Subject: Strain wave gear unit for our robot joints

Hello,

We build small robot arms for teaching labs and small workshops and sell them from a catalogue. Our joints need a housed strain wave reducer, ratio 100, with its own output bearing, so that we can bolt the next link straight on. We would take 3,000 a year and can pay about €450 each.

It must give 87 N m rated at 2,000 rpm input, 204 N m at starts and stops, and 369 N m for a moment in a collision. The output also sees a 156 N m tilting moment from a side force of up to 1,560 N. Input speed averages 3,500 rpm and peaks at 5,500. We want 7,000 hours at rated load and under one arc minute of lost motion.

Please stay within 120 mm across, 60 mm overall length and 2 kg. The robot casting has an 82 H7 bore and six M5 threads on a 94.5 mm circle. Our link has a flat face, a 15 mm pilot and eight M6 screws on a 35 mm circle. It closes the centre of the output, and can still take extra holes.

The motor comes on an adapter with a 67 H7 recess, 4 mm deep, and six M5 screws on the same 94.5 mm circle, between the mounting screws. The adapter is cut away around the mounting screws' heads. The motor shaft is 14 mm with a 5 mm key to DIN 6885 and a tapped end, and may sit 0.1 mm off the recess's centre. The motor gives 1.5 N m continuously and 4 N m at peak. It has its own bearings, brake and encoder.

The arms work indoors, in dusty rooms, with joints in any attitude. Grease must not leak, and nobody will regrease them.

Regards,
Purchasing and Engineering

The designer's answer:

**1. What the joint really asks for**

- The output turns at 35 rpm on average and 55 at peak.
- At an assumed 70 % efficiency, the motor must give 87 / (100 × 0.7) = 1.24 N m at rated load and 2.9 N m at 204 N m. Both are within its ratings.
- A 369 N m collision puts about 373 N m on the fixed teeth, because the input torque adds to it. The mounting screws see 369, since the motor's reaction returns through its adapter.
- One arc minute is only 0.009 mm at the tooth radius of about 32 mm, so play anywhere in the drive counts.

**2. A cup, because the robot's bore is only 82 mm**

A flexible gear can be a cup that ends in a central boss, or a hat with an outward brim. The cup's diaphragm flexes over 12 mm, from the 38 mm boss to the 62 mm barrel. A hat with the same band, turned outward from that barrel, would reach 86 mm before its first screw, more than the robot's bore. The cup turns inward, and its boss bolts to the output flange.

**3. Two hundred teeth against 202**

Two teeth of difference give 200 / 2 = 100. With module 0.3 the cam lifts the cup 0.3 mm. The cup's tips are 63.5 mm across and the ring's 63.3, so they mesh 0.4 mm deep at the long axis and pass 0.2 mm clear at the short one.

The cup flexes into a cone. Its lift grows from 0.3 mm at the balls' plane to 0.3 × 27.5 / 22 = 0.375 mm at the mouth, where the tips would touch the ring's roots. The teeth therefore sink 0.13 mm towards the mouth. The ring's tips are rounded to R0.3 to lead the teeth in under load.

**4. A thin cup that still carries the collision**

The barrel wall is 0.3 mm, with 0.55 mm under the teeth at the balls' plane. The diaphragm tapers from 0.6 to 0.35 mm, thickest where the torque has the shortest arm. Its weakest section is at the end of the boss fillet, 21 mm out and 0.54 mm thick: 369,000 / (2π × 21² × 0.54) ≈ 250 MPa of shear, where this steel yields at about 600. Flexing adds to that at every turn, so fatigue needs a test.

The cup is 42CrMo4, turned from bar already tempered to 38 to 42 HRC. No quench can then distort the finished wall.

**5. Getting 369 N m through a 26.5 mm screw circle**

Eight M5 screws at 9 N m clamp with about 9 kN each. On bare steel, at a friction of 0.15, they hold 8 × 9 kN × 13.25 mm × 0.15 ≈ 143 N m, which is too little. A diamond-coated shim with a friction of 0.45 raises this to about 430 N m. Four 3 mm pins back it up. The clamp ring spreads the screw load, and its sleeve centres the cup on the flange.

**6. One row of rollers for the tilting moment**

A pair of 50 × 65 × 7 ball bearings fits inside the screws. Even with the unit stretched to 60 mm, their centres lie at most about 18 mm apart, so the tilt alone puts 156 / 0.018 = 8.7 kN on each, against a static rating of about 7 kN. Crossed rollers take both directions in one row.

I use thirty rollers, 5 × 4.8, on a 56 mm circle. Their static rating by ISO 76 is about 18.4 kN. The load is 1.56 + 2 × 156 / 56 = 7.1 kN, a factor of 2.6. A 62 mm circle would put the groove's root at 69.4 mm, inside the screw holes, which begin at 66.6.

The outer ring splits at the rollers' plane so that the rollers can be loaded. The rings and flange are 100Cr6, ground after hardening. The two tapped pieces are induction hardened at the raceway only, which leaves their threads soft.

**7. A cam that forgives the motor**

A cam fixed to the shaft would carry the 0.1 mm offset into the mesh. An Oldham slider between hub and cam leaves 0.3 mm of float each way. Lugs of 5.97 mm in 6 mm slots cost 2 × 0.03 / 18 / 100 rad, about 7 arc seconds at the output.

The cam carries a bought flexible ball bearing, 45.2 × 61.3 × 9. The wave generator has no other bearing and runs on the motor's.

**8. Keeping grease in and dust out**

- A 49 × 60 × 5 lip seal closes the output.
- One O-ring seals the body joint and another the motor adapter.
- A groove in the output face takes the link's 0.8 mm O-ring, which shuts in the open bore and every hole.
- The cup is packed with 15 g of grease and the space behind the rollers with 4 g.

No cables or hoses enter the unit; they pass outside it.

**9. Where the €450 decides**

- **Body:** a solid 107 × 32 blank holds 288 cm³, of which about 104 remain. I cast it in ductile iron. At 3,000 a year a broach for the 202 teeth is worthwhile, and the wider bore ahead of them lets it run through.
- **Cam:** the oval is finish-milled to ±0.008 mm, which saves a grinding operation. In exchange, cam, cup and ring must be measured and kept as matched sets.
- **Plain pieces:** clamp ring and hub are C45 bar.
- **Bought:** flexible bearing, rollers, shims, seals, pins, washer, circlip, grease and screws.

**Making**

- Body: sand cast, turned with spigot and tooth bore in one chucking, drilled, tapped, broached.
- Bearing rings and output flange: forged, turned, drilled, hardened, ground.
- Cup: turned, drilled, hobbed; pin holes reamed through its own flange, so the two stay a pair.
- Clamp ring, cam, slider and hub: turned, then drilled or milled; hub keyway broached.
- Separators: moulded in PA6.

**Assembly and service**

1. Stand the output flange in the rear ring. Load every second roller, then the separators, then the remaining rollers.
2. Fit the front ring and tighten its four short screws crosswise while turning the flange.
3. Fit the lip seal, body O-ring and bearing grease.
4. Join cup, clamp ring and shim, and lead the sleeve into the flange. Start the eight screws, drive the pins from the front, then tighten.
5. Pack the cup, slide the body over it and fit the twelve long screws.
6. Build the wave generator separately and turn it slowly into the cup. Fit the adapter O-ring, and spring the mounting shim over the spigot.

The wave generator comes out from the motor side without opening the output bearing. The motor shaft's end washer is too wide for the 11 mm sleeve, so it must lie in the hub before the wave generator enters the cup; its screw is reached through the sleeve.

**Check against the brief**

- **Ratio 100:** met.
- **120 mm across, 60 mm long:** met, at 107 and 53.5 mm.
- **2 kg:** met, at about 1.65 kg with grease.
- **Robot, link and motor interfaces:** met, with an 82 h7 spigot, a 67 h7 pilot 3 mm long, a 15 H6 output bore, a 14 H7 hub with a 5 mm keyway, and the screw circles asked for.
- **0.1 mm shaft offset:** met, with 0.3 mm of float.
- **Tilt and side force:** met statically, factor 2.6. The rollers' life under tilt must still be worked out.
- **87 and 204 N m:** to be tested for tooth wear and cup fatigue; the screwed joints carry both.
- **369 N m:** to be tested for skipping teeth. The link's eight M6 hold about 325 N m alone, so the link needs four 3 mm pins on a 21 mm circle, which bring it to about 415. On bare metal the six mounting screws, of class 12.9 and at the full 9 N m, would hold 6 × 9 kN × 47.25 mm × 0.15 = 383 N m against 369, and leave the side force to the spigot. Slipping in collisions could work loose the screws that hold the arm, so a second diamond-coated shim lies between flange and robot casting: 6 × 9 kN × 47.25 mm × 0.45 ≈ 1,150 N m. It is slit and springs into a relief at the spigot's root, so that it stays on the unit until the robot's screws clamp it.
- **Motor torque:** to be tested; it rests on the 70 % efficiency.
- **3,500 and 5,500 rpm:** to be tested for heat.
- **7,000 hours:** to be tested. The wave bearing's basic life is estimated at only 3,000 hours; the estimate with clean grease is 26,000. That takes clean assembly and grease that tooth wear doesn't foul; unless both are shown before release, the wave bearing needs a higher load rating. The grease's own life, with no regreasing, is open too and belongs in the same test.
- **One arc minute:** to be tested; the coupling uses 7 arc seconds.
- **Sealing in any attitude:** to be tested with adapter and link fitted. The split between the two bearing rings has no O-ring and relies on its metal faces; if it weeps, its lip needs sealant. Nothing in the unit seals the motor shaft: the buyer must be asked whether the motor has a shaft seal, or the adapter needs one.
- **€450:** not costed; quotes for 3,000 a year are needed first. The cast body, milled cam, plain bar pieces and bought bearing serve it.

Two further points remain. The matched sets mean that cup, cam and body cannot be swapped singly, and the bright bare metal suits dry rooms only. Whether the workshops are dry is still to be asked; damp ones need a coating on the body and outer rings.

design.py (build123d, millimetres) builds the pieces and their assembly, and ends with product, the parts list, where each made piece names the folder of its shop programs. Its other words: bodies: what moves as one, the first standing still; joins: how the copies of a body hold; joints: a tree, each at 0 in the pose drawn; flexible: thin and springy; couples: gears, screws, belts and cables; order: each copy with the way it comes from, and how far; show: about six seconds of the product at work; stands: false if it is held, hung or bolted down; mounted: what a wall, door or bench holds; hosted: borne by the machine named in part_of; planet: wheels on a carrier; bends: pressed aside as the other moves; part_of: the larger machine; yearly: how many are made in a year; spec: the ratings, loads, sizes and flows of such a product; tolerances: datums, sizes and fits that matter, by piece.

FILE: design.py
"""Housed cup-type strain wave gear unit, size 25, ratio 100, with a crossed roller output bearing."""

from math import acos, atan, cos, degrees, pi, radians, sin, sqrt, tan

from build123d import *


# The large pieces share one axis, z, which points to the output; z = 0 is the flange's seat.

# Circular spline: the flanged body
FLANGE_D, FLANGE_T = 107, 14.5
SPIGOT_D, SPIGOT_Z = 82, 6.5  # h7, centres the unit in the robot
BARREL_D, BODY_Z = 77, 14.5
PILOT_D, PILOT_Z = 67, -17.5  # h7, for the motor adapter's 67 H7 recess
BODY_BORE = 64.6
RING_TEETH_Z = -4.5  # the teeth run from here to the pilot's end
MOUNT_PCD, MOUNT_N = 94.5, 6  # six plain and six tapped holes in turn, for M5
MOUNT_HOLE, MOUNT_MOUTH = 5.8, 6.6  # ISO 273 coarse clearance for M5, and the chamfer at its mouth
SPIGOT_RELIEF_D, SPIGOT_RELIEF_W = 81.2, 0.4  # at the spigot's root, where it keeps the mounting shim
MOUNT_SHIM_D, MOUNT_SHIM_BORE, MOUNT_SHIM_SLIT = 105, 81.7, 2  # at its friction of 0.45 the robot's six screws carry 1,150 N m, and 383 on bare metal
ADAPTER_ORING_D, ADAPTER_CORD = 70, 1.5
ADAPTER_GROOVE_W, ADAPTER_GROOVE_H = 2, 1.15
ORING_STRETCH = 1  # both O-rings are bought so much under their seats, and drawn as fitted

# Teeth: stub involutes, shifted far out so that the flanks stand at 23 degrees
MODULE, PRESSURE_ANGLE, SHIFT = 0.3, 14.5, 5.25
TOOTH_PLUS = 0.15  # the cup's teeth and the ring's gaps are so much wider than the standard rack's
FLANK_BULGE = 0.005  # and the gaps by this again, for the bulge of the cup's hobbed flanks
CUP_TEETH, RING_TEETH = 200, 202
CUP_TIP_D, RING_TIP_D, RING_ROOT_D = 63.5, 63.3, 64.2  # 0.4 deep in mesh, 0.2 clear at the short axis
RING_TIP_R = 0.3  # the ring's tips are round, and lead the cup's teeth in when the load has wound them back
TIP_RELIEF, TIP_RELIEF_Z = 0.1, -9.5  # the cup's tips sink by so much from here to their inner end, where the cup lifts least
CUP_ROOT_D = MODULE * (CUP_TEETH + 2 * SHIFT - 2.5)
RATIO = CUP_TEETH / (RING_TEETH - CUP_TEETH)
WAVE = MODULE * (RING_TEETH - CUP_TEETH) / 2  # how far the cam lifts the cup in the balls' plane
LEAD_RELIEF = 0.13  # the cup cones, and lifts 0.375 at its mouth: its teeth sink by so much from the balls' plane to there

# Crossed roller bearing
SEAM_Z = 24  # where the two outer rings meet on the barrel
LIP_D, LIP_H, LIP_GAP = 75, 2, 0.1  # the front ring's lip pilots it on the rear ring, and stops short of the shoulder
PILOT_PLAY = 0.01  # off each spigot that pilots in a bore
RACE_Z = SEAM_Z + LIP_H  # the rollers' plane, where the outer rings bear on each other
RACE_PCD, ROLLER_N = 56, 30  # a full set: with the separators it closes to 0.66 round the race
INNER_CASE, OUTER_CASE = 1.7, 1.4  # hardened depth in flange and rear ring: at the rated tilt the soft core sees 106 MPa of shear at most, half its yield
ROLLER_D, ROLLER_L = 5, 4.8
RACE_HALF = ROLLER_D / sqrt(2)  # from a roller's centre to a groove's root: no play; the rollers are graded to a few microns of preload
INNER_LAND_D, OUTER_LAND_D = 55, 57
RELIEF_W, INNER_RELIEF_D, OUTER_RELIEF_D = 1, 48.4, 63.4  # the wheel's run-out in the roots
SEPARATOR_W, SEPARATOR_L, SEPARATOR_WEB, POCKET_D = 4, 2.4, 0.8, 5.1  # each pocket is deeper than the whole set's slack

# Outer rings and their screws
SCREW_FACE_Z = 31
COLLAR_D, COLLAR_Z = 63.5, 35.5
SEAL_D, SEAL_W = 60, 5
SEAL_PRESS = 0.2  # ISO 6194 allowance on a rubber-covered rim
SEAL_Z = COLLAR_Z - SEAL_W
SEAL_FACE_IN, SEAL_STEP_D, SEAL_FACE_OUT = 51.5, 57.2, 59
MARK_PCD, MARK_N, MARK_L, MARK_W, MARK_ANGLE = 55.5, 6, 4.4, 1.3, 48
SCREW_PCD, HOUSING_SCREW_N, RING_SCREW_N, RING_SCREW_ANGLE = 70, 12, 4, 45
HOUSING_SCREW_L, RING_SCREW_L = 22, 16  # 22 is a length of DIN 912
KNURL_N, KNURL_W = 40, 0.14  # on the housing screws' heads
RING_THREAD_Z = 20  # the rear ring's threads begin behind its hardened zone
BODY_THREAD_L, BODY_DRILL_L, SCREW_MOUTH = 7, 9, 3.3
REGISTER_D, REGISTER_Z = BODY_BORE - PILOT_PLAY, 8  # the rear ring's spigot, which is 4 into the body before its O-ring enters
SKIRT_BORE, SKIRT_Z = 62.6, 11.5  # the spigot's end reaches round the cup's corner
BODY_ORING_D, BODY_CORD, BODY_ORING_Z, BODY_GROOVE_W = 63, 1, 13.2, 1.3

# Output flange: the bearing's inner ring
FACE_Z, TRACK_D = 36, 49  # outside the track, the driven link steps back to 1 off the seal
OUTPUT_BORE = 15  # H6, centres the driven link
FACE_GROOVE_IN, FACE_GROOVE_OUT, FACE_GROOVE_H = 43.5, 46, 0.6  # for the driven link's O-ring of 0.8 cord: the link lies on the bare face, squeezes it by a quarter and shuts in the bore and all the holes
OUTPUT_PCD, OUTPUT_N, OUTPUT_ANGLE, OUTPUT_MOUTH = 35, 8, 22.5, 6.9  # M6, class 12.9: 325 N m by friction on bare steel, and 415 with the link's four pins
OUTPUT_THREAD_L, OUTPUT_DRILL_L = 10, 13
BOSS_PCD, BOSS_SCREW_N, BOSS_MOUTH = 26.5, 8, 5.6  # M5
DOWEL_PCD, DOWEL_N, DOWEL_ANGLE, DOWEL_D, DOWEL_MOUTH = 21, 4, 67.5, 3, 3.3  # reamed right through: the cup's pins lie at the back, and the link takes four ISO 8734 3 m6 in front
LAND_FRONT_Z, LAND_BACK_Z = 30, 19
BOSS_D, BOSS_Z = 38, 15  # the face that the cup is screwed to

# Flexspline, friction shim and clamp ring
SHIM_T, SHIM_PLAY, SHIM_PIN_HOLE = 0.2, 0.3, 3.8  # at its friction of 0.45 the boss screws carry 430 N m, and the four pins 90 more
CUP_PIN_HOLE = DOWEL_D - 0.01  # reamed through the output flange's holes, a drive fit
CUP_Z = BOSS_Z - SHIM_T
CUP_BORE, CUP_WALL, CUP_CORNER = 61.3, 0.3, 1.2
DIAPHRAGM_ROOT_T, DIAPHRAGM_RIM_T, DIAPHRAGM_FLAT_D = 0.6, 0.35, 54  # thickest where the torque has the shortest arm
FLOOR_Z, RIM_Z, CUP_TEETH_Z = 10.5, -17, -6  # further in, the cup dips too little for its tips to pass the ring's
CLAMP_D, CLAMP_T = 37, 3
SLEEVE_D, SLEEVE_BORE, SLEEVE_Z = OUTPUT_BORE - PILOT_PLAY, 11, 19  # centres the cup on the flange; the motor shaft's end screw is reached through it
BOSS_SCREW_L, DOWEL_L = 16, 10

# Wave generator
WAVE_BORE, WAVE_W, WAVE_Z = 45.2, 9, -11.5  # flexible bearing 45.2 x 61.3 x 9, and its middle plane
WAVE_RING_T, BALL_D, BALL_N = 1.7, 5.5, 23
BALL_PCD = (WAVE_BORE + CUP_BORE) / 2
CAM_BACK_Z, CAM_SEAT_Z = WAVE_Z - WAVE_W / 2, WAVE_Z + WAVE_W / 2
CAM_D, CAM_LEAD = WAVE_BORE + 0.03, 0.4  # mean size of the oval: a press fit that the bearing's C4 play allows
CAM_SHOULDER_D, CAM_SHOULDER_Z, CAM_BOSS_Z = 47.5, -6, -4
CAM_RECESS_D, CAM_RECESS_Z = 37, -13.5
HUB_D, HUB_END_Z, HUB_FLANGE_T = 25, -17.5, 3
FLOAT_BORE = HUB_D + 0.6  # cam and slider float 0.3 each way on the hub
OLDHAM_D, SLIDER_T = 36, 2
SLOT_W, LUG_W, LUG_H, LUG_LEAD = 6, 5.97, 1.8, 0.3  # 0.03 of play twice: 7 seconds of arc at the output
LUG_R = (OLDHAM_D + FLOAT_BORE) / 4
HUB_FLANGE_Z = CAM_BOSS_Z + SLIDER_T + 0.1
HUB_TOP_Z = HUB_FLANGE_Z + HUB_FLANGE_T
HUB_SLOT_Z = HUB_FLANGE_Z - 0.3
SHAFT_D, KEY_W, KEY_TO = 14, 5, 9.3  # motor shaft 14 with a DIN 6885 key 5 x 5; its end screw and washer hold the hub along it
END_WASHER_BORE, END_WASHER_Z = 21, HUB_TOP_Z - 2.5  # sinks an end washer of up to 20 x 3 clear of the boss screws
WASHER_D, WASHER_T = 35, 1  # DIN 988 25 x 35, made up in steps of 0.1 to leave the coupling 0.2 of end play
CLIP_GROOVE_D, CLIP_GROOVE_W, CLIP_T = 23.9, 1.3, 1.2  # DIN 471 25 x 1.2
CLIP_Z = CAM_RECESS_Z - WASHER_T

# Grease, as it is packed: a layer on the cup's wall that feeds wave bearing, coupling and teeth, and a ring behind the rollers
GEAR_GREASE_BORE, BEARING_GREASE_BORE = 48.5, 49.5  # 15 g and 4 g
GREASE_GAP = 0.2  # it is drawn so far off the walls that it clings to

# Metric threads: pitch, tap drill, clearance hole, head diameter, socket
THREADS = {3: (0.5, 2.5, 3.4, 5.5, 2.5), 5: (0.8, 4.2, 5.5, 8.5, 4), 6: (1, 5, 6.6, 10, 5)}

HOUSING_ANGLE = -7
CAM_ANGLE = (RATIO + 1) * HOUSING_ANGLE % 180

UP = (Align.CENTER, Align.CENTER, Align.MIN)
DOWN = (Align.CENTER, Align.CENTER, Align.MAX)


def C(size):
    """A chamfer on a corner of a section."""
    return "chamfer", size


def R(size):
    """A radius on a corner of a section."""
    return "radius", size


def outer_race(d):
    """How far the outer groove's flank lies from the rollers' plane at diameter d."""
    return RACE_HALF - (d - RACE_PCD) / 2


def inner_race(d):
    """How far the inner groove's flank lies from the rollers' plane at diameter d."""
    return RACE_HALF - (RACE_PCD - d) / 2


# Turned sections, as corners (diameter, z, edge): the outside and the inside, each from the front to the back
BODY_OUTSIDE = [(BARREL_D, BODY_Z, C(0.2)), (BARREL_D, SPIGOT_Z, R(0.5)), (SPIGOT_D, SPIGOT_Z, C(0.3)),
                (SPIGOT_D, SPIGOT_RELIEF_W + (SPIGOT_D - SPIGOT_RELIEF_D) / 2), (SPIGOT_RELIEF_D, SPIGOT_RELIEF_W), (SPIGOT_RELIEF_D, 0, R(0.2)),
                (FLANGE_D, 0, C(0.8)), (FLANGE_D, -FLANGE_T, C(0.5)), (PILOT_D, -FLANGE_T, R(0.5)), (PILOT_D, PILOT_Z, C(0.3))]
BODY_INSIDE = [(BODY_BORE, BODY_Z, C(0.4)), (BODY_BORE, RING_TEETH_Z + 0.7), (RING_TIP_D, RING_TEETH_Z), (RING_TIP_D, PILOT_Z, C(0.3))]

FRONT_OUTSIDE = [(COLLAR_D, COLLAR_Z, C(0.2)), (COLLAR_D, SCREW_FACE_Z, R(0.5)), (BARREL_D, SCREW_FACE_Z, C(0.7)), (BARREL_D, SEAM_Z + LIP_GAP, C(0.2))]
FRONT_INSIDE = [(SEAL_D, COLLAR_Z, C(0.3)), (SEAL_D, SEAL_Z, R(0.5)), (OUTER_LAND_D, SEAL_Z, C(0.2)), (OUTER_LAND_D, RACE_Z + outer_race(OUTER_LAND_D)),
                (RACE_PCD + 2 * RACE_HALF - RELIEF_W, RACE_Z + RELIEF_W / 2), (OUTER_RELIEF_D, RACE_Z + RELIEF_W / 2), (OUTER_RELIEF_D, RACE_Z),
                (LIP_D, RACE_Z, R(0.3)), (LIP_D, SEAM_Z + LIP_GAP, C(0.3))]

REAR_OUTSIDE = [(LIP_D - PILOT_PLAY, RACE_Z, C(0.3)), (LIP_D - PILOT_PLAY, SEAM_Z, R(0.3)), (BARREL_D, SEAM_Z, C(0.5)),
                (BARREL_D, BODY_Z, C(0.2)), (REGISTER_D, BODY_Z, R(0.3)), (REGISTER_D, REGISTER_Z, C(0.3))]
REAR_INSIDE = [(OUTER_RELIEF_D, RACE_Z), (OUTER_RELIEF_D, RACE_Z - RELIEF_W / 2), (RACE_PCD + 2 * RACE_HALF - RELIEF_W, RACE_Z - RELIEF_W / 2),
               (OUTER_LAND_D, RACE_Z - outer_race(OUTER_LAND_D)), (OUTER_LAND_D, SKIRT_Z, C(0.3)), (SKIRT_BORE, SKIRT_Z, R(0.5)), (SKIRT_BORE, REGISTER_Z, C(0.2))]

OUTPUT_OUTSIDE = [(TRACK_D, FACE_Z, C(0.3)), (TRACK_D, LAND_FRONT_Z, R(0.5)), (INNER_LAND_D, LAND_FRONT_Z, C(0.3)),
                  (INNER_LAND_D, LAND_BACK_Z, C(0.3)), (BOSS_D, LAND_BACK_Z, R(1)), (BOSS_D, BOSS_Z, C(0.3))]
OUTPUT_INSIDE = [(OUTPUT_BORE, FACE_Z, C(0.5)), (OUTPUT_BORE, BOSS_Z, C(0.5))]
VEE_ROOT_D = RACE_PCD - 2 * RACE_HALF + RELIEF_W
OUTPUT_VEE = [(INNER_LAND_D, RACE_Z + inner_race(INNER_LAND_D)), (VEE_ROOT_D, RACE_Z + RELIEF_W / 2), (INNER_RELIEF_D, RACE_Z + RELIEF_W / 2),
              (INNER_RELIEF_D, RACE_Z - RELIEF_W / 2), (VEE_ROOT_D, RACE_Z - RELIEF_W / 2), (INNER_LAND_D, RACE_Z - inner_race(INNER_LAND_D))]

CUP_D = CUP_BORE + 2 * CUP_WALL
CUP_OUTSIDE = [(BOSS_D, CUP_Z, C(0.3)), (BOSS_D, FLOOR_Z + DIAPHRAGM_ROOT_T, R(2)), (DIAPHRAGM_FLAT_D, FLOOR_Z + DIAPHRAGM_RIM_T),
               (CUP_D, FLOOR_Z + DIAPHRAGM_RIM_T, R(CUP_CORNER + CUP_WALL)), (CUP_D, CUP_TEETH_Z + 2),
               (CUP_TIP_D - 2 * TIP_RELIEF, CUP_TEETH_Z), (CUP_TIP_D, TIP_RELIEF_Z), (CUP_TIP_D, WAVE_Z), (CUP_TIP_D - 2 * LEAD_RELIEF, RIM_Z, C(0.2))]
CUP_INSIDE = [(OUTPUT_BORE, CUP_Z, C(0.3)), (OUTPUT_BORE, FLOOR_Z, C(0.5)), (CUP_BORE, FLOOR_Z, R(CUP_CORNER)), (CUP_BORE, RIM_Z, C(0.2))]

CLAMP_OUTSIDE = [(SLEEVE_D, SLEEVE_Z, C(0.5)), (SLEEVE_D, FLOOR_Z, R(0.5)), (CLAMP_D, FLOOR_Z, R(0.6)), (CLAMP_D, FLOOR_Z - CLAMP_T, C(0.3))]
CLAMP_INSIDE = [(SLEEVE_BORE, SLEEVE_Z, C(0.3)), (SLEEVE_BORE, FLOOR_Z - CLAMP_T, C(0.3))]

CAM_OUTSIDE = [(OLDHAM_D, CAM_BOSS_Z, C(0.3)), (OLDHAM_D, CAM_SHOULDER_Z, R(0.5)), (CAM_SHOULDER_D, CAM_SHOULDER_Z, C(0.2)), (CAM_SHOULDER_D, CAM_BACK_Z)]
CAM_INSIDE = [(FLOAT_BORE, CAM_BOSS_Z, C(0.3)), (FLOAT_BORE, CAM_RECESS_Z, C(0.3)), (CAM_RECESS_D, CAM_RECESS_Z, R(0.5)), (CAM_RECESS_D, CAM_BACK_Z, C(0.3))]

HUB_OUTSIDE = [(OLDHAM_D, HUB_TOP_Z, C(0.3)), (OLDHAM_D, HUB_FLANGE_Z, C(0.3)), (HUB_D, HUB_FLANGE_Z, R(0.3)), (HUB_D, HUB_END_Z, C(0.5))]
HUB_INSIDE = [(END_WASHER_BORE, HUB_TOP_Z, C(0.3)), (END_WASHER_BORE, END_WASHER_Z, R(0.5)), (SHAFT_D, END_WASHER_Z, C(0.5)), (SHAFT_D, HUB_END_Z, C(0.5))]


def section(outside, inside=()):
    """The half section of a turned piece, in the XZ plane."""
    corners = [*outside, *reversed(inside)]
    with BuildSketch(Plane.XZ) as sketch:
        Polygon(*[(d / 2, z) for d, z, *_ in corners], align=None)
        for d, z, *edge in reversed(corners):
            for kind, size in edge:
                corner = sketch.vertices().sort_by_distance((d / 2, z, 0))[0]
                chamfer(corner, size) if kind == "chamfer" else fillet(corner, size)
    return sketch.sketch


def tooth_outline(teeth, inner_d, outer_d, plus=TOOTH_PLUS):
    """The corners of a ring of outward teeth, one of them on +x; so short a flank is straight within 0.004."""
    alpha = radians(PRESSURE_ANGLE)

    def half_angle(d):
        roll = acos(MODULE * teeth * cos(alpha) / d)
        return (pi / 2 + 2 * SHIFT * tan(alpha) + plus / MODULE) / teeth + tan(alpha) - alpha - tan(roll) + roll

    flanks = [(inner_d, -1), (outer_d, -1), (outer_d, 1), (inner_d, 1)]
    turns = [(d / 2, 2 * pi * k / teeth + side * half_angle(d)) for k in range(teeth) for d, side in flanks]
    return [(r * cos(a), r * sin(a)) for r, a in turns]


def ring_gaps():
    """The gaps between the ring's teeth, as one outline that closes just inside the bore."""
    with BuildSketch() as tooth:
        Polygon(*tooth_outline(RING_TEETH, RING_TIP_D - 0.02, RING_ROOT_D + 0.04, TOOTH_PLUS + FLANK_BULGE)[5:1:-1], align=None)
        fillet(tooth.vertices().sort_by(Axis.X)[:2], RING_TIP_R)
    with BuildSketch(Plane.XY.offset(PILOT_Z)) as gaps:
        Circle(RING_ROOT_D / 2)
        with PolarLocations(0, RING_TEETH):
            add(tooth.sketch, mode=Mode.SUBTRACT)
    return gaps.sketch


def oval(d):
    """The half axes that a circle of diameter d takes on the cam."""
    return d / 2 + WAVE, d / 2 - WAVE


def facing_back(z):
    """The plane at z, seen from the motor."""
    return Plane((0, 0, z), x_dir=(1, 0, 0), z_dir=(0, 0, -1))


def blind_thread(size, thread_l, drill_l, mouth):
    """The half section of a blind tapped hole, with the point of its 140 degree drill."""
    core = THREADS[size][1]
    return section([(0, 0), (mouth, 0), (size, (size - mouth) / 2), (size, -thread_l), (core, -thread_l), (core, -drill_l), (0, -drill_l - core / 2 * tan(radians(20)))])


def make_circular_spline():
    blank, gaps = section(BODY_OUTSIDE, BODY_INSIDE), ring_gaps()
    with BuildPart() as tapped:
        revolve(blind_thread(3, BODY_THREAD_L, BODY_DRILL_L, SCREW_MOUTH), Axis.Z)
    with BuildPart() as body:
        revolve(blank, Axis.Z)
        with Locations(Plane.XY, facing_back(-FLANGE_T)):
            with PolarLocations(MOUNT_PCD / 2, MOUNT_N):
                CounterSinkHole(MOUNT_HOLE / 2, MOUNT_MOUTH / 2, FLANGE_T, 90)
            with PolarLocations(MOUNT_PCD / 2, MOUNT_N, 180 / MOUNT_N):
                CounterSinkHole(5 / 2, MOUNT_MOUTH / 2, FLANGE_T, 90)
        with Locations((0, 0, BODY_Z)), PolarLocations(SCREW_PCD / 2, HOUSING_SCREW_N):
            add(tapped.part, mode=Mode.SUBTRACT)
        with BuildSketch(Plane.XY.offset(-FLANGE_T)):
            Circle(ADAPTER_ORING_D / 2 + ADAPTER_GROOVE_W)
            Circle(ADAPTER_ORING_D / 2, mode=Mode.SUBTRACT)
        extrude(amount=ADAPTER_GROOVE_H, mode=Mode.SUBTRACT)
        extrude(gaps, -PILOT_Z, mode=Mode.SUBTRACT)
    return body.part


def make_front_bearing_ring():
    blank = section(FRONT_OUTSIDE, FRONT_INSIDE)
    with BuildPart() as ring:
        revolve(blank, Axis.Z)
        with Locations((0, 0, SCREW_FACE_Z)):
            with PolarLocations(SCREW_PCD / 2, HOUSING_SCREW_N):
                Hole(THREADS[3][2] / 2)
            with PolarLocations(SCREW_PCD / 2, RING_SCREW_N, RING_SCREW_ANGLE):
                Hole(THREADS[3][2] / 2)
    return ring.part


def make_rear_bearing_ring():
    blank = section(REAR_OUTSIDE, REAR_INSIDE)
    with BuildPart() as ring:
        revolve(blank, Axis.Z)
        with BuildSketch(Plane.XY.offset(BODY_ORING_Z)):
            Circle(BARREL_D / 2)
            Circle(BODY_ORING_D / 2, mode=Mode.SUBTRACT)
        extrude(amount=BODY_GROOVE_W / 2, both=True, mode=Mode.SUBTRACT)
        with Locations((0, 0, RACE_Z)):
            with PolarLocations(SCREW_PCD / 2, HOUSING_SCREW_N):
                Hole(THREADS[3][2] / 2)
            with PolarLocations(SCREW_PCD / 2, RING_SCREW_N, RING_SCREW_ANGLE):
                CounterBoreHole(3 / 2, THREADS[3][2] / 2, RACE_Z - RING_THREAD_Z)
    return ring.part


def make_output_flange():
    blank, vee = section(OUTPUT_OUTSIDE, OUTPUT_INSIDE), section(OUTPUT_VEE)
    with BuildPart() as tapped:
        revolve(blind_thread(6, OUTPUT_THREAD_L, OUTPUT_DRILL_L, OUTPUT_MOUTH), Axis.Z)
    with BuildPart() as flange:
        revolve(blank, Axis.Z)
        revolve(vee, Axis.Z, mode=Mode.SUBTRACT)
        with BuildSketch(Plane.XY.offset(FACE_Z)):
            Circle(FACE_GROOVE_OUT / 2)
            Circle(FACE_GROOVE_IN / 2, mode=Mode.SUBTRACT)
        extrude(amount=-FACE_GROOVE_H, mode=Mode.SUBTRACT)
        with Locations((0, 0, FACE_Z)), PolarLocations(OUTPUT_PCD / 2, OUTPUT_N, OUTPUT_ANGLE):
            add(tapped.part, mode=Mode.SUBTRACT)
        for face, side in ((Plane.XY.offset(FACE_Z), 1), (facing_back(BOSS_Z), -1)):
            with Locations(face):
                with PolarLocations(BOSS_PCD / 2, BOSS_SCREW_N):
                    CounterSinkHole(5 / 2, BOSS_MOUTH / 2, counter_sink_angle=90)
                with PolarLocations(DOWEL_PCD / 2, DOWEL_N, side * DOWEL_ANGLE):
                    CounterSinkHole(DOWEL_D / 2, DOWEL_MOUTH / 2, counter_sink_angle=90)
    return flange.part


def make_flexspline():
    """In the unit the cam springs its rim out by WAVE into the mesh, and in by as much clear of the ring's tips."""
    # drawn round, as it is cut, so that it overlaps the wave bearing and the ring's tips
    blank = section(CUP_OUTSIDE, CUP_INSIDE)
    sink = Vector(-LEAD_RELIEF, 0, RIM_Z - WAVE_Z).rotate(Axis.Z, 180 / CUP_TEETH)
    with BuildPart() as gap:
        with BuildSketch(Plane.XY.offset(WAVE_Z)) as flanks:
            Polygon(*tooth_outline(CUP_TEETH, CUP_ROOT_D, CUP_TIP_D + 0.04)[5:1:-1], align=None)
        extrude(amount=-WAVE_Z, dir=(0, 0, 1))
        extrude(flanks.sketch, sink.length + 1, sink.normalized())
    with BuildPart() as cup:
        revolve(blank, Axis.Z)
        with Locations((0, 0, CUP_Z)):
            with PolarLocations(BOSS_PCD / 2, BOSS_SCREW_N):
                Hole(THREADS[5][2] / 2)
            with PolarLocations(DOWEL_PCD / 2, DOWEL_N, DOWEL_ANGLE):
                CounterSinkHole(CUP_PIN_HOLE / 2, SHIM_PIN_HOLE / 2, counter_sink_angle=90)
        with PolarLocations(0, CUP_TEETH):
            add(gap.part, mode=Mode.SUBTRACT)
    return cup.part


def make_friction_shim():
    """It has a pin hole between every two screws, so that it fits any way round."""
    with BuildPart() as shim:
        with BuildSketch():
            Circle(CLAMP_D / 2)
            Circle((OUTPUT_BORE + SHIM_PLAY) / 2, mode=Mode.SUBTRACT)
            with PolarLocations(BOSS_PCD / 2, BOSS_SCREW_N):
                Circle(THREADS[5][2] / 2, mode=Mode.SUBTRACT)
            with PolarLocations(DOWEL_PCD / 2, BOSS_SCREW_N, DOWEL_ANGLE):
                Circle(SHIM_PIN_HOLE / 2, mode=Mode.SUBTRACT)
        extrude(amount=SHIM_T)
    return shim.part


def make_mounting_shim():
    """It is slit to spring over the spigot, and has a hole for every screw of robot and adapter."""
    with BuildPart() as shim:
        with BuildSketch():
            Circle(MOUNT_SHIM_D / 2)
            Circle(MOUNT_SHIM_BORE / 2, mode=Mode.SUBTRACT)
            with PolarLocations(MOUNT_PCD / 2, 2 * MOUNT_N):
                Circle(MOUNT_HOLE / 2, mode=Mode.SUBTRACT)
            with PolarLocations(0, 1, 90 / MOUNT_N):
                Rectangle(MOUNT_SHIM_D, MOUNT_SHIM_SLIT, align=(Align.MIN, Align.CENTER), mode=Mode.SUBTRACT)
        extrude(amount=SHIM_T)
    return shim.part


def make_clamp_ring():
    blank = section(CLAMP_OUTSIDE, CLAMP_INSIDE)
    with BuildPart() as ring:
        revolve(blank, Axis.Z)
        with Locations((0, 0, FLOOR_Z)), PolarLocations(BOSS_PCD / 2, BOSS_SCREW_N):
            Hole(THREADS[5][2] / 2)
    return ring.part


def make_cam():
    blank = section(CAM_OUTSIDE, CAM_INSIDE)
    with BuildPart() as cam:
        revolve(blank, Axis.Z)
        with BuildSketch(Plane.XY.offset(CAM_BACK_Z)):
            Circle(CAM_SHOULDER_D)
            Ellipse(*oval(CAM_D), mode=Mode.SUBTRACT)
        extrude(amount=WAVE_W, mode=Mode.SUBTRACT)
        chamfer(cam.faces().sort_by(Axis.Z)[0].outer_wire().edges(), CAM_LEAD)
        with Locations((0, 0, CAM_SHOULDER_Z)):
            Box(CAM_SHOULDER_D, SLOT_W, CAM_BOSS_Z - CAM_SHOULDER_Z, align=UP, mode=Mode.SUBTRACT)
    return cam.part


def make_oldham_slider():
    """Its back face is z = 0: the lugs below run in the cam, those above in the hub."""
    with BuildPart() as slider:
        with BuildSketch(Plane.XY.offset(-LUG_H)):
            Circle(OLDHAM_D / 2)
            Circle(FLOAT_BORE / 2, mode=Mode.SUBTRACT)
        extrude(amount=SLIDER_T + 2 * LUG_H)
        for z, way, angle in ((0, -1, 0), (SLIDER_T, 1, 90)):
            with BuildSketch(Plane.XY.offset(z)):
                Circle(OLDHAM_D)
                Rectangle(3 * OLDHAM_D, LUG_W, rotation=angle, mode=Mode.SUBTRACT)
            extrude(amount=way * LUG_H, mode=Mode.SUBTRACT)
        levels = slider.edges().filter_by(GeomType.LINE).group_by(Axis.Z)
        chamfer(levels[0] + levels[-1], LUG_LEAD)
    return slider.part


def make_input_hub():
    blank = section(HUB_OUTSIDE, HUB_INSIDE)
    with BuildPart() as hub:
        revolve(blank, Axis.Z)
        with BuildSketch(Plane.XY.offset(CLIP_Z)):
            Circle(OLDHAM_D / 2)
            Circle(CLIP_GROOVE_D / 2, mode=Mode.SUBTRACT)
        extrude(amount=-CLIP_GROOVE_W, mode=Mode.SUBTRACT)
        with Locations((0, 0, HUB_SLOT_Z)):
            Box(SLOT_W, 2 * OLDHAM_D, HUB_TOP_Z - HUB_SLOT_Z, align=UP, mode=Mode.SUBTRACT)
        with BuildSketch(Plane.XY.offset(HUB_END_Z)):
            Rectangle(KEY_TO, KEY_W, align=(Align.MIN, Align.CENTER))
        extrude(amount=HUB_TOP_Z - HUB_END_Z, mode=Mode.SUBTRACT)
    return hub.part


def make_separator():
    """z runs along the raceway; the two pockets lie crosswise, one for each neighbour."""
    with BuildPart() as separator:
        with BuildSketch():
            RectangleRounded(SEPARATOR_W, SEPARATOR_W, 0.8)
        extrude(amount=SEPARATOR_L / 2, both=True)
        for side, lying in ((1, (0, 90, 0)), (-1, (90, 0, 0))):
            with Locations((0, 0, side * (SEPARATOR_WEB + POCKET_D) / 2)):
                Cylinder(POCKET_D / 2, 2 * SEPARATOR_W, rotation=lying, mode=Mode.SUBTRACT)
    return separator.part


def make_roller():
    with BuildPart() as roller:
        Cylinder(ROLLER_D / 2, ROLLER_L)
        fillet(roller.edges().filter_by(GeomType.CIRCLE), 0.3)
    return roller.part


def make_lip_seal():
    """Its open side is z = 0; rim and lips are drawn into the bore and the track that they press on."""
    # steel case and garter spring are drawn as one with the rubber
    blank = section([(SEAL_STEP_D, SEAL_W), (SEAL_STEP_D, SEAL_W - 0.15), (SEAL_FACE_OUT, SEAL_W - 0.15, R(0.7)), (SEAL_D + SEAL_PRESS, SEAL_W - 1.3),
                     (SEAL_D + SEAL_PRESS, 0, C(0.5)), (SEAL_D - 2.6, 0), (SEAL_D - 2.6, 3.4, R(0.4)), (TRACK_D + 3, 3.4, R(0.4)),
                     (TRACK_D + 3, 2), (TRACK_D + 4.6, 1.8), (TRACK_D + 4.6, 0.6), (TRACK_D + 1.4, 0.4), (TRACK_D - 0.3, 1.3), (TRACK_D + 1.4, 3),
                     (TRACK_D - 0.1, 4), (TRACK_D - 0.1, 4.3), (SEAL_FACE_IN - 0.5, 4.1), (SEAL_FACE_IN, SEAL_W)])
    with BuildPart() as seal:
        revolve(blank, Axis.Z)
        with Locations((0, 0, SEAL_W)), PolarLocations(MARK_PCD / 2, MARK_N, MARK_ANGLE):
            Box(MARK_W, MARK_L, 0.3, align=DOWN, mode=Mode.SUBTRACT)
    return seal.part


def wave_ring(inner_d, outer_d):
    """A ring of the flexible bearing as it sits on the cam, with its raceway."""
    with BuildPart() as ring:
        with BuildSketch():
            Ellipse(*oval(outer_d))
            Ellipse(*oval(inner_d), mode=Mode.SUBTRACT)
        extrude(amount=WAVE_W / 2, both=True)
        with BuildLine() as track:
            EllipticalCenterArc((0, 0), *oval(BALL_PCD), start_angle=0, arc_size=360)
        with BuildSketch(Plane.XZ), Locations((oval(BALL_PCD)[0], 0)):
            Circle(BALL_D / 2 + 0.01)
        sweep(path=track.line, is_frenet=True, mode=Mode.SUBTRACT)
    return ring.part


def make_wave_bearing_inner_ring():
    return wave_ring(WAVE_BORE, WAVE_BORE + 2 * WAVE_RING_T)


def make_wave_bearing_outer_ring():
    return wave_ring(CUP_BORE - 2 * WAVE_RING_T, CUP_BORE)


BALL_PLACES = [(oval(BALL_PCD)[0] * cos(2 * pi * k / BALL_N), oval(BALL_PCD)[1] * sin(2 * pi * k / BALL_N), 0) for k in range(BALL_N)]


def make_wave_bearing_ball():
    with BuildPart() as ball:
        Sphere(BALL_D / 2)
    return ball.part


def make_wave_bearing_cage():
    """A crown that snaps over the balls from the cup's side."""
    with BuildPart() as cage:
        with BuildSketch(Plane.XY.offset(-1.2)):
            Ellipse(*oval(BALL_PCD + 2.2))
            Ellipse(*oval(BALL_PCD - 2.2), mode=Mode.SUBTRACT)
        extrude(amount=5.2)
        with Locations(*BALL_PLACES):
            Sphere(BALL_D / 2 + 0.04, mode=Mode.SUBTRACT)
    return cage.part


def make_thrust_washer():
    with BuildPart() as washer:
        Cylinder(WASHER_D / 2, WASHER_T, align=DOWN)
        Hole(HUB_D / 2 + 0.05)
    return washer.part


def make_circlip():
    with BuildPart() as clip:
        with BuildSketch():
            with Locations((-0.7, 0)):
                Circle(CLIP_GROOVE_D / 2 + 2.3)
            with Locations((CLIP_GROOVE_D / 2 + 1.4, 0)):
                RectangleRounded(5.4, 10.4, 1.8)
            Circle(CLIP_GROOVE_D / 2, mode=Mode.SUBTRACT)
            Rectangle(CLIP_GROOVE_D, 2.4, align=(Align.MIN, Align.CENTER), mode=Mode.SUBTRACT)
            with Locations((CLIP_GROOVE_D / 2 + 2, 3.2), (CLIP_GROOVE_D / 2 + 2, -3.2)):
                Circle(1, mode=Mode.SUBTRACT)
        extrude(amount=-CLIP_T)
    return clip.part


def cap_screw(size, length, knurled=False):
    """ISO 4762: a plain head has a chamfer, a knurled one a round edge and a countersunk socket."""
    head_d, socket = THREADS[size][3:]
    with BuildPart() as screw:
        Cylinder(head_d / 2, size, align=UP)
        (fillet if knurled else chamfer)(screw.edges().sort_by(Axis.Z)[-1], size / (6 if knurled else 12))
        chamfer(screw.edges().sort_by(Axis.Z)[0], size / 30)
        Cylinder(size / 2, length, align=DOWN)
        chamfer(screw.edges().sort_by(Axis.Z)[0], size / 8)
        with BuildSketch(Plane.XY.offset(size)):
            RegularPolygon(socket / 2, 6, major_radius=False)
        extrude(amount=-0.55 * size, mode=Mode.SUBTRACT)
        if knurled:
            with Locations((0, 0, size)):
                Cone(0.45 * socket, 0.65 * socket, 0.12 * socket, align=DOWN, mode=Mode.SUBTRACT)
            with BuildSketch(Plane.XY.offset(size / 10)), PolarLocations(head_d / 2, KNURL_N):
                Rectangle(KNURL_W, KNURL_W, rotation=45)
            extrude(amount=0.7 * size, mode=Mode.SUBTRACT)
    return screw.part


def make_housing_screw():
    return cap_screw(3, HOUSING_SCREW_L, knurled=True)


def make_ring_screw():
    return cap_screw(3, RING_SCREW_L)


def make_boss_screw():
    return cap_screw(5, BOSS_SCREW_L)


def make_dowel():
    with BuildPart() as dowel:
        Cylinder(DOWEL_D / 2, DOWEL_L, align=UP)
        chamfer(dowel.edges().filter_by(GeomType.CIRCLE), 0.3)
    return dowel.part


def o_ring(bore, cord):
    with BuildPart() as ring:
        Torus((bore + cord) / 2, cord / 2)
    return ring.part


def make_body_o_ring():
    return o_ring(BODY_ORING_D, BODY_CORD)


def make_adapter_o_ring():
    return o_ring(ADAPTER_ORING_D, ADAPTER_CORD)


def make_gear_grease():
    d, front, back = CUP_BORE - 2 * GREASE_GAP, FLOOR_Z - GREASE_GAP, CAM_SEAT_Z + GREASE_GAP
    blank = section([(d, front, R(CUP_CORNER)), (d, back)], [(GEAR_GREASE_BORE, front), (GEAR_GREASE_BORE, back, R(4))])
    with BuildPart() as grease:
        revolve(blank, Axis.Z)
    return grease.part


def make_bearing_grease():
    d, front, back = OUTER_LAND_D - 2 * GREASE_GAP, LAND_BACK_Z - GREASE_GAP, SKIRT_Z - GREASE_GAP
    blank = section([(d, front), (d, back)], [(BEARING_GREASE_BORE, front), (BEARING_GREASE_BORE, back, R(2))])
    with BuildPart() as grease:
        revolve(blank, Axis.Z)
    return grease.part


# The unit lies on its flange's rim, the output toward -y
AXIS_Z = FLANGE_D / 2
OUTPUT = Pos(0, 0, AXIS_Z) * Rot(90, 0, 0)
HOUSING = OUTPUT * Rot(0, 0, HOUSING_ANGLE)
INPUT = OUTPUT * Rot(0, 0, CAM_ANGLE)
WAVE_PLANE = INPUT * Pos(0, 0, WAVE_Z)
ROLLER_PITCH = 360 / ROLLER_N


def round_of(pcd, count, z, start=0):
    """Places on a pitch circle."""
    return [Rot(0, 0, start + 360 * k / count) * Pos(pcd / 2, 0, z) for k in range(count)]

ROLLER_PLACES = [place * Rot(0, 45 * (-1) ** k, 0) for k, place in enumerate(round_of(RACE_PCD, ROLLER_N, RACE_Z))]
# Each separator lies on the shortest line between its two rollers' axes, which leans and lies inside the pitch circle
SEPARATOR_LEAN = degrees(atan(sin(pi / ROLLER_N)))
SEPARATOR_PCD = RACE_PCD * cos(pi / ROLLER_N) * cos(radians(SEPARATOR_LEAN)) ** 2
SEPARATOR_PLACES = [place * Rot(SEPARATOR_LEAN * (-1) ** k - 90, 0, 0) * Rot(0, 0, 45 * (-1) ** k)
                    for k, place in enumerate(round_of(SEPARATOR_PCD, ROLLER_N, RACE_Z, ROLLER_PITCH / 2))]

if __name__ == "__main__":
    roller, separator, ball, dowel = make_roller(), make_separator(), make_wave_bearing_ball(), make_dowel()
    housing_screw, ring_screw, boss_screw = make_housing_screw(), make_ring_screw(), make_boss_screw()
    assembly = Compound(children=[
        HOUSING * make_circular_spline(),  # Circular spline-1
        HOUSING * make_rear_bearing_ring(),  # Rear bearing ring-1
        HOUSING * make_front_bearing_ring(),  # Front bearing ring-1
        *[HOUSING * place * housing_screw for place in round_of(SCREW_PCD, HOUSING_SCREW_N, SCREW_FACE_Z)],  # Housing screw
        *[HOUSING * place * ring_screw for place in round_of(SCREW_PCD, RING_SCREW_N, SCREW_FACE_Z, RING_SCREW_ANGLE)],  # Ring screw
        HOUSING * Pos(0, 0, SEAL_Z) * make_lip_seal(),  # Lip seal-1
        HOUSING * Pos(0, 0, BODY_ORING_Z) * make_body_o_ring(),  # Body O-ring-1
        HOUSING * Pos(0, 0, ADAPTER_GROOVE_H - FLANGE_T - ADAPTER_CORD / 2) * make_adapter_o_ring(),  # Adapter O-ring-1
        HOUSING * make_mounting_shim(),  # Mounting shim-1
        HOUSING * make_bearing_grease(),  # Bearing grease-1
        *[OUTPUT * place * roller for place in ROLLER_PLACES],  # Roller
        *[OUTPUT * place * separator for place in SEPARATOR_PLACES],  # Separator
        OUTPUT * make_output_flange(),  # Output flange-1
        OUTPUT * Pos(0, 0, CUP_Z) * make_friction_shim(),  # Friction shim-1
        OUTPUT * make_flexspline(),  # Flexspline-1
        OUTPUT * make_clamp_ring(),  # Clamp ring-1
        OUTPUT * make_gear_grease(),  # Gear grease-1
        *[OUTPUT * place * dowel for place in round_of(DOWEL_PCD, DOWEL_N, FLOOR_Z, DOWEL_ANGLE)],  # Dowel
        *[OUTPUT * place * Rot(180, 0, 0) * boss_screw for place in round_of(BOSS_PCD, BOSS_SCREW_N, FLOOR_Z - CLAMP_T)],  # Boss screw
        INPUT * make_input_hub(),  # Input hub-1
        INPUT * Pos(0, 0, CAM_BOSS_Z) * make_oldham_slider(),  # Oldham slider-1
        INPUT * make_cam(),  # Cam-1
        INPUT * Pos(0, 0, CAM_RECESS_Z) * make_thrust_washer(),  # Thrust washer-1
        INPUT * Pos(0, 0, CLIP_Z) * make_circlip(),  # Circlip-1
        WAVE_PLANE * make_wave_bearing_inner_ring(),  # Wave bearing inner ring-1
        WAVE_PLANE * make_wave_bearing_outer_ring(),  # Wave bearing outer ring-1
        WAVE_PLANE * make_wave_bearing_cage(),  # Wave bearing cage-1
        *[WAVE_PLANE * Pos(place) * ball for place in BALL_PLACES],  # Wave bearing ball
    ])


def copies(name, count):
    return [f"{name}-{k + 1}" for k in range(count)]


def raceway_way(k, out, along):
    """A move at roller place k: out through the open side of the grooves, and along them."""
    a = radians(k * ROLLER_PITCH)
    return [out * cos(a) - along * sin(a), -out, out * sin(a) + along * cos(a)]


def dowel_holes(z, size):
    """The limits of the four reamed holes at height z."""
    return [{"at": list(place.position), "size": size, "position": 0.04} for place in round_of(DOWEL_PCD, DOWEL_N, z, DOWEL_ANGLE)]


def spot(d, z, angle=0):
    """The point on diameter d at height z."""
    return [d / 2 * cos(radians(angle)), d / 2 * sin(radians(angle)), z]


FRONT, BACK = [0, -1, 0], [0, 1, 0]
WAVE_BEARING = "flexible ball bearing 45.2 x 61.3 x 9"
WAVE_BEARING_PARTS = ["Wave bearing inner ring-1", "Wave bearing outer ring-1", "Wave bearing cage-1", *copies("Wave bearing ball", BALL_N)]
ROLLERS, SEPARATORS, DOWELS = copies("Roller", ROLLER_N), copies("Separator", ROLLER_N), copies("Dowel", DOWEL_N)
BRIGHT = "bright steel"
GREASE = "lithium soap grease NLGI 2 for strain wave gears"
RACEWAY_LIMITS = "raceway flanks: +-0.005 over gauge balls, run-out 0.005 to A and B, Ra 0.2; rollers are graded for a preload of 0.002 to 0.006"
TOOTH_LIMITS = "teeth: +-0.01 over pins, run-out 0.01 to B; cup, ring and cam are matched to 0.003 on the long radius"

product = {
    "name": "Strain wave gear reducer unit for a robot joint, size 25, ratio 100",
    "yearly": 3000,
    "pieces": {
        # circular spline, flexspline and cam are measured and kept as matched sets
        "Circular spline": {"folder": "circular_spline", "material": "ductile iron", "finish": BRIGHT},
        "Rear bearing ring": {"folder": "rear_bearing_ring", "material": "bearing steel 100Cr6", "finish": BRIGHT},
        "Front bearing ring": {"folder": "front_bearing_ring", "material": "bearing steel 100Cr6", "finish": BRIGHT},
        "Output flange": {"folder": "output_flange", "material": "bearing steel 100Cr6", "finish": BRIGHT},
        "Flexspline": {"folder": "flexspline", "material": "alloy steel 42CrMo4", "finish": BRIGHT, "flexible": True},
        "Clamp ring": {"folder": "clamp_ring", "material": "steel C45", "finish": BRIGHT},
        "Cam": {"folder": "cam", "material": "alloy steel 42CrMo4", "finish": BRIGHT},
        "Oldham slider": {"folder": "oldham_slider", "material": "alloy steel 42CrMo4", "finish": BRIGHT},
        "Input hub": {"folder": "input_hub", "material": "steel C45", "finish": BRIGHT},
        "Separator": {"folder": "separator", "material": "PA6", "finish": "ivory plastic"},
        "Roller": {"bought": "cylindrical bearing roller 5 x 4.8, hardened and ground", "material": "bearing steel 100Cr6", "finish": BRIGHT, "grams": 0.73},
        "Wave bearing inner ring": {"bought": WAVE_BEARING, "material": "bearing steel 100Cr6", "finish": BRIGHT, "grams": 17},
        "Wave bearing outer ring": {"bought": WAVE_BEARING, "material": "bearing steel 100Cr6", "finish": BRIGHT, "grams": 21},
        "Wave bearing ball": {"bought": WAVE_BEARING, "material": "bearing steel 100Cr6", "finish": BRIGHT, "grams": 0.68},
        "Wave bearing cage": {"bought": WAVE_BEARING, "material": "PA6", "finish": "#8a6a3a plastic", "grams": 1.2},
        "Friction shim": {"bought": f"diamond-coated friction shim {CLAMP_D} x {OUTPUT_BORE + SHIM_PLAY} x {SHIM_T}, friction 0.45 or more", "material": "spring steel", "finish": "nickel", "grams": 1},
        "Mounting shim": {"bought": f"diamond-coated friction shim {MOUNT_SHIM_D} x {MOUNT_SHIM_BORE} x {SHIM_T}, slit, friction 0.45 or more", "material": "spring steel", "finish": "nickel", "grams": 5, "flexible": True},
        "Gear grease": {"bought": GREASE, "material": "grease", "finish": "#d8b24c plastic", "grams": 15},
        "Bearing grease": {"bought": GREASE, "material": "grease", "finish": "#d8b24c plastic", "grams": 4},
        "Lip seal": {"bought": "rotary shaft lip seal 49 x 60 x 5, NBR", "material": "rubber NBR", "finish": "#7c8183 rubber", "grams": 7},
        "Body O-ring": {"bought": f"ORING {BODY_ORING_D - ORING_STRETCH}x{BODY_CORD}", "material": "rubber NBR"},
        "Adapter O-ring": {"bought": f"ORING {ADAPTER_ORING_D - ORING_STRETCH}x{ADAPTER_CORD}", "material": "rubber NBR"},
        # screws of class 12.9, all with thread lock, which also seals the boss screws' open holes; 2 N m on M3 and 9 on M5
        "Housing screw": {"bought": f"ISO4762 M3x{HOUSING_SCREW_L}", "finish": "steel"},
        "Ring screw": {"bought": f"ISO4762 M3x{RING_SCREW_L}", "finish": "steel"},
        "Boss screw": {"bought": f"ISO4762 M5x{BOSS_SCREW_L}", "finish": "blackened steel"},
        "Dowel": {"bought": f"hardened dowel pin ISO 8734 {DOWEL_D} m6 x {DOWEL_L}", "material": "bearing steel 100Cr6", "finish": BRIGHT, "grams": 0.55},
        "Thrust washer": {"bought": "shim washer DIN 988 25 x 35 x 1", "material": "spring steel", "finish": BRIGHT, "grams": 3.7},
        "Circlip": {"bought": "circlip DIN 471 25 x 1.2", "material": "spring steel", "finish": "blackened steel", "grams": 1.9, "flexible": True},
    },
    "bodies": {
        "housing": ["Circular spline-1"],
        "output": ["Output flange-1", "Friction shim-1", "Flexspline-1", "Clamp ring-1", "Gear grease-1", *DOWELS, *copies("Boss screw", BOSS_SCREW_N)],
        # each roller also spins about its own axis
        "rollers": [*ROLLERS, *SEPARATORS],
        "wave generator": ["Input hub-1", "Oldham slider-1", "Cam-1", "Thrust washer-1", "Circlip-1", *WAVE_BEARING_PARTS],
    },
    "joins": [
        ["Lip seal-1", "Front bearing ring-1", "press"],
        ["Wave bearing inner ring-1", "Cam-1", "press"],
        ["Circlip-1", "Input hub-1", "snap"],
        ["Adapter O-ring-1", "Circular spline-1", "press"],  # stretched onto the groove's inner wall
        ["Mounting shim-1", "Circular spline-1", "snap"],  # into the relief at the spigot's root, until the robot's screws clamp it
        # the pins pass the flange as a push fit, are driven into the cup and stop on the clamp ring
        *[[dowel_copy, "Flexspline-1", "press"] for dowel_copy in DOWELS],
    ],
    "joints": [
        {"name": "input", "type": "hinge", "on": "housing", "moves": "wave generator", "at": [0, -WAVE_Z, AXIS_Z], "axis": FRONT, "hosted": True},  # runs on the motor's bearings
        {"name": "output", "type": "hinge", "on": "housing", "moves": "output", "at": [0, -RACE_Z, AXIS_Z], "axis": FRONT},
        {"name": "roller set", "type": "hinge", "on": "housing", "moves": "rollers", "at": [0, -RACE_Z, AXIS_Z], "axis": FRONT},
    ],
    "couples": [
        # ring fixed: the cup falls back by two of its 200 teeth in each turn of the cam
        {"follows": "output", "drive": "input", "ratio": -1 / RATIO, "between": ["Flexspline-1", "Wave bearing outer ring-1"]},
        {"follows": "roller set", "drive": "output", "ratio": (1 - ROLLER_D * cos(pi / 4) / RACE_PCD) / 2, "between": ["Roller-1", "Output flange-1"], "friction": True, "planet": True},
    ],
    # the wave bearing alone bends the cup; against the circular spline the bent rim meshes
    "bends": [["Flexspline-1", "Wave bearing outer ring-1"], ["Flexspline-1", "Circular spline-1"]],
    "order": [
        {"put": ["Rear bearing ring-1"]},  # raceways, rollers and the seal's lips are greased as they go in
        {"put": ["Output flange-1"], "from": FRONT, "travel": 20},
        *[{"put": [ROLLERS[k]], "from": raceway_way(k, 1, 0), "travel": 15} for k in range(1, ROLLER_N, 2)],
        *[{"put": [SEPARATORS[k]], "path": [raceway_way(k + 0.5, 0, 1.2 * (-1) ** (k + 1)), raceway_way(k + 0.5, 12, 0)]} for k in range(ROLLER_N)],
        *[{"put": [ROLLERS[k]], "from": raceway_way(k, 1, 0), "travel": 15} for k in range(0, ROLLER_N, 2)],
        {"put": ["Front bearing ring-1"], "from": FRONT, "travel": 20},
        {"put": copies("Ring screw", RING_SCREW_N), "from": FRONT, "travel": 20},  # drawn down crosswise while the flange is turned
        {"put": ["Lip seal-1"], "from": FRONT, "travel": 15},
        {"put": ["Body O-ring-1"], "from": BACK, "travel": 10},
        {"put": ["Bearing grease-1"], "from": BACK, "travel": 15},
        {"group": "cup", "steps": [
            {"put": ["Flexspline-1"]},
            {"put": ["Clamp ring-1"], "from": BACK, "travel": 45},
            {"put": ["Friction shim-1"], "from": FRONT, "travel": 10}]},
        {"put": ["@cup"], "from": BACK, "travel": 20},  # the sleeve leads it into the flange's bore
        {"put": copies("Boss screw", BOSS_SCREW_N), "from": BACK, "travel": 45},  # run in loosely, and tightened once the pins are in
        {"put": DOWELS, "from": FRONT, "travel": 30},
        {"put": ["Gear grease-1"], "from": BACK, "travel": 35},  # the teeth of cup and ring, the wave bearing and the lugs are filled from it
        {"put": ["Circular spline-1"], "from": BACK, "travel": 40},  # the cup's rim is squeezed 0.1 oval to enter the teeth
        {"put": copies("Housing screw", HOUSING_SCREW_N), "from": FRONT, "travel": 30},
        {"group": "wave generator", "steps": [
            {"put": ["Cam-1"]},
            {"put": WAVE_BEARING_PARTS, "from": BACK, "travel": 15},
            {"put": ["Oldham slider-1"], "from": FRONT, "travel": 10},
            {"put": ["Input hub-1"], "from": FRONT, "travel": 25},
            {"put": ["Thrust washer-1"], "from": BACK, "travel": 10},
            {"put": ["Circlip-1"], "from": BACK, "travel": 10}]},
        {"put": ["@wave generator"], "from": BACK, "travel": 25},  # turned slowly as it goes in
        {"put": ["Adapter O-ring-1"], "from": BACK, "travel": 10},
        {"put": ["Mounting shim-1"], "from": FRONT, "travel": 40},  # spread at its slit to pass the spigot
    ],
    "show": [{"move": {"input": 720}, "seconds": 2, "steady": True}, {"move": {"input": 18720}, "seconds": 4, "steady": True}],
    "tolerances": {
        "Circular spline": {"general": "ISO 2768-mK", "datums": [spot(SPIGOT_D + 4, 0), spot(SPIGOT_D, SPIGOT_Z / 2)],
                            "features": [{"at": spot(SPIGOT_D, SPIGOT_Z / 2), "size": "h7"},
                                         {"at": spot(PILOT_D, (PILOT_Z - FLANGE_T) / 2), "size": "h7", "position": 0.03},
                                         {"at": spot(BODY_BORE, SKIRT_Z), "size": "H6", "position": 0.012, "ra": 0.8},
                                         {"at": spot(RING_TIP_D, WAVE_Z, 180 / RING_TEETH), "size": "H7", "position": 0.012},
                                         {"at": spot(BARREL_D - 2, BODY_Z), "place": 0.02}], "note": TOOTH_LIMITS},
        "Rear bearing ring": {"general": "ISO 2768-mK", "datums": [spot(BARREL_D - 2, BODY_Z), spot(REGISTER_D, REGISTER_Z + 2)],
                              "features": [{"at": spot(REGISTER_D, REGISTER_Z + 2), "size": "js5", "ra": 0.8},
                                           {"at": spot(LIP_D - PILOT_PLAY, SEAM_Z + LIP_H / 2), "size": "js5", "position": 0.008},
                                           {"at": spot(BODY_ORING_D, BODY_ORING_Z), "size": "h9"},
                                           {"at": spot(SKIRT_BORE, REGISTER_Z + 2), "size": "H10"},
                                           {"at": spot(OUTER_RELIEF_D + 2, RACE_Z), "place": 0.01},
                                           {"at": spot(LIP_D + 0.8, SEAM_Z), "place": 0.04}], "note": RACEWAY_LIMITS},
        "Front bearing ring": {"general": "ISO 2768-mK", "datums": [spot(OUTER_RELIEF_D + 2, RACE_Z), spot(LIP_D, SEAM_Z + LIP_H / 2)],
                               "features": [{"at": spot(LIP_D, SEAM_Z + LIP_H / 2), "size": "H5"},
                                            {"at": spot(SEAL_D, SEAL_Z + SEAL_W / 2), "size": "H8", "position": 0.03},
                                            {"at": spot(LIP_D + 1, SEAM_Z + LIP_GAP), "place": 0.04}], "note": RACEWAY_LIMITS},
        "Output flange": {"general": "ISO 2768-mK", "datums": [spot(BOSS_D - 2, BOSS_Z), spot(OUTPUT_BORE, BOSS_Z + 2)],
                          "features": [{"at": spot(OUTPUT_BORE, BOSS_Z + 2), "size": "H6"},
                                       {"at": spot(TRACK_D, SEAL_Z + SEAL_W / 2), "size": "h8", "position": 0.02, "ra": 0.4},
                                       {"at": spot(OUTPUT_PCD, FACE_Z), "place": 0.01},
                                       *dowel_holes(BOSS_Z + 2, [0, 0.02])], "note": RACEWAY_LIMITS},
        # the barrel's wall stays between 0.27 and 0.32, the diaphragm between 0.32 and 0.38
        "Flexspline": {"general": "ISO 2768-mK", "datums": [spot(BOSS_D - 2, FLOOR_Z), spot(CUP_BORE, WAVE_Z)],
                       "features": [{"at": spot(CUP_BORE, WAVE_Z), "size": "H6", "ra": 0.4},
                                    {"at": spot(CUP_D, 0), "size": [-0.012, 0.012], "position": 0.024, "ra": 0.4},
                                    {"at": spot(CUP_TIP_D, (WAVE_Z + TIP_RELIEF_Z) / 2), "size": "h7", "position": 0.024},
                                    {"at": spot(OUTPUT_BORE, CUP_Z - 2), "size": "H6", "position": 0.024},
                                    {"at": spot(DIAPHRAGM_FLAT_D + 2, FLOOR_Z + DIAPHRAGM_RIM_T), "place": 0.03, "ra": 0.4},
                                    {"at": spot(BOSS_D - 2, CUP_Z), "place": 0.02}, *dowel_holes(CUP_Z - 2, "H7")], "note": TOOTH_LIMITS},
        "Clamp ring": {"general": "ISO 2768-mK", "datums": [spot(CLAMP_D - 3, FLOOR_Z), spot(SLEEVE_D, BOSS_Z)], "features": [{"at": spot(SLEEVE_D, BOSS_Z), "size": "js6"}]},
        "Input hub": {"general": "ISO 2768-mK",
                      "features": [{"at": [-SHAFT_D / 2, 0, WAVE_Z], "size": "H7"},
                                   *[{"at": [side * SLOT_W / 2, LUG_R, HUB_FLANGE_Z + 1], "place": 0.012} for side in (1, -1)]]},
        "Cam": {"general": "ISO 2768-mK", "features": [{"at": [LUG_R, side * SLOT_W / 2, CAM_BOSS_Z - 1], "place": 0.012} for side in (1, -1)],
                "note": "oval: +-0.008 off its curve all round, Ra 0.8, so that the bearing is 0.014 tight at least; each is measured, and sorted by its long radius"},
        "Oldham slider": {"general": "ISO 2768-mK",
                          "features": [{"at": at, "place": 0.012} for side in (1, -1) for at in ([LUG_R, side * LUG_W / 2, -1], [side * LUG_W / 2, LUG_R, SLIDER_T + 1])],
                          "note": "lugs: sorted by width, and paired with cam and hub to 0.02 to 0.03 of play"},
        "Separator": {"general": "ISO 2768-m", "features": [], "note": "web +-0.02, sorted so that a set closes to between 0.3 and 0.7 round the race"},
        "together": [["Output flange", "Flexspline"]],
    },
    "stands": False,
    "mounted": ["Circular spline-1"],
    "part_of": "robot joint with its servo motor",
    # 87 N m rated at 2,000 rpm, 204 at start and stop and 369 for a moment; 156 N m of tilt on the output bearing; 3,500 rpm mean and 5,500 peak at the input
    # it is sold with no motor: "rated" is what the user's motor must give for 87 N m at an efficiency of 70 %
    "spec": {
        "grams": 1650,
        "size": [FLANGE_D, FACE_Z - PILOT_Z, FLANGE_D],
        "rpm": 3500,
        "work": [{"drive": "input", "by": "motor", "out": "output", "travel": 360 / RATIO, "newtons": 87000, "rated": 1250}],
        "loads": [{"joint": "output", "newton_metres": 369}, {"on": "Output flange-1", "newtons": 1560, "way": [0, 0, -1], "at": [0, -RACE_Z - 100, AXIS_Z]}],
        "mates": [["Circular spline-1", f"PCD {MOUNT_PCD}"], ["Circular spline-1", "M5"], ["Output flange-1", f"PCD {OUTPUT_PCD}"], ["Output flange-1", "M6"]],
    },
}
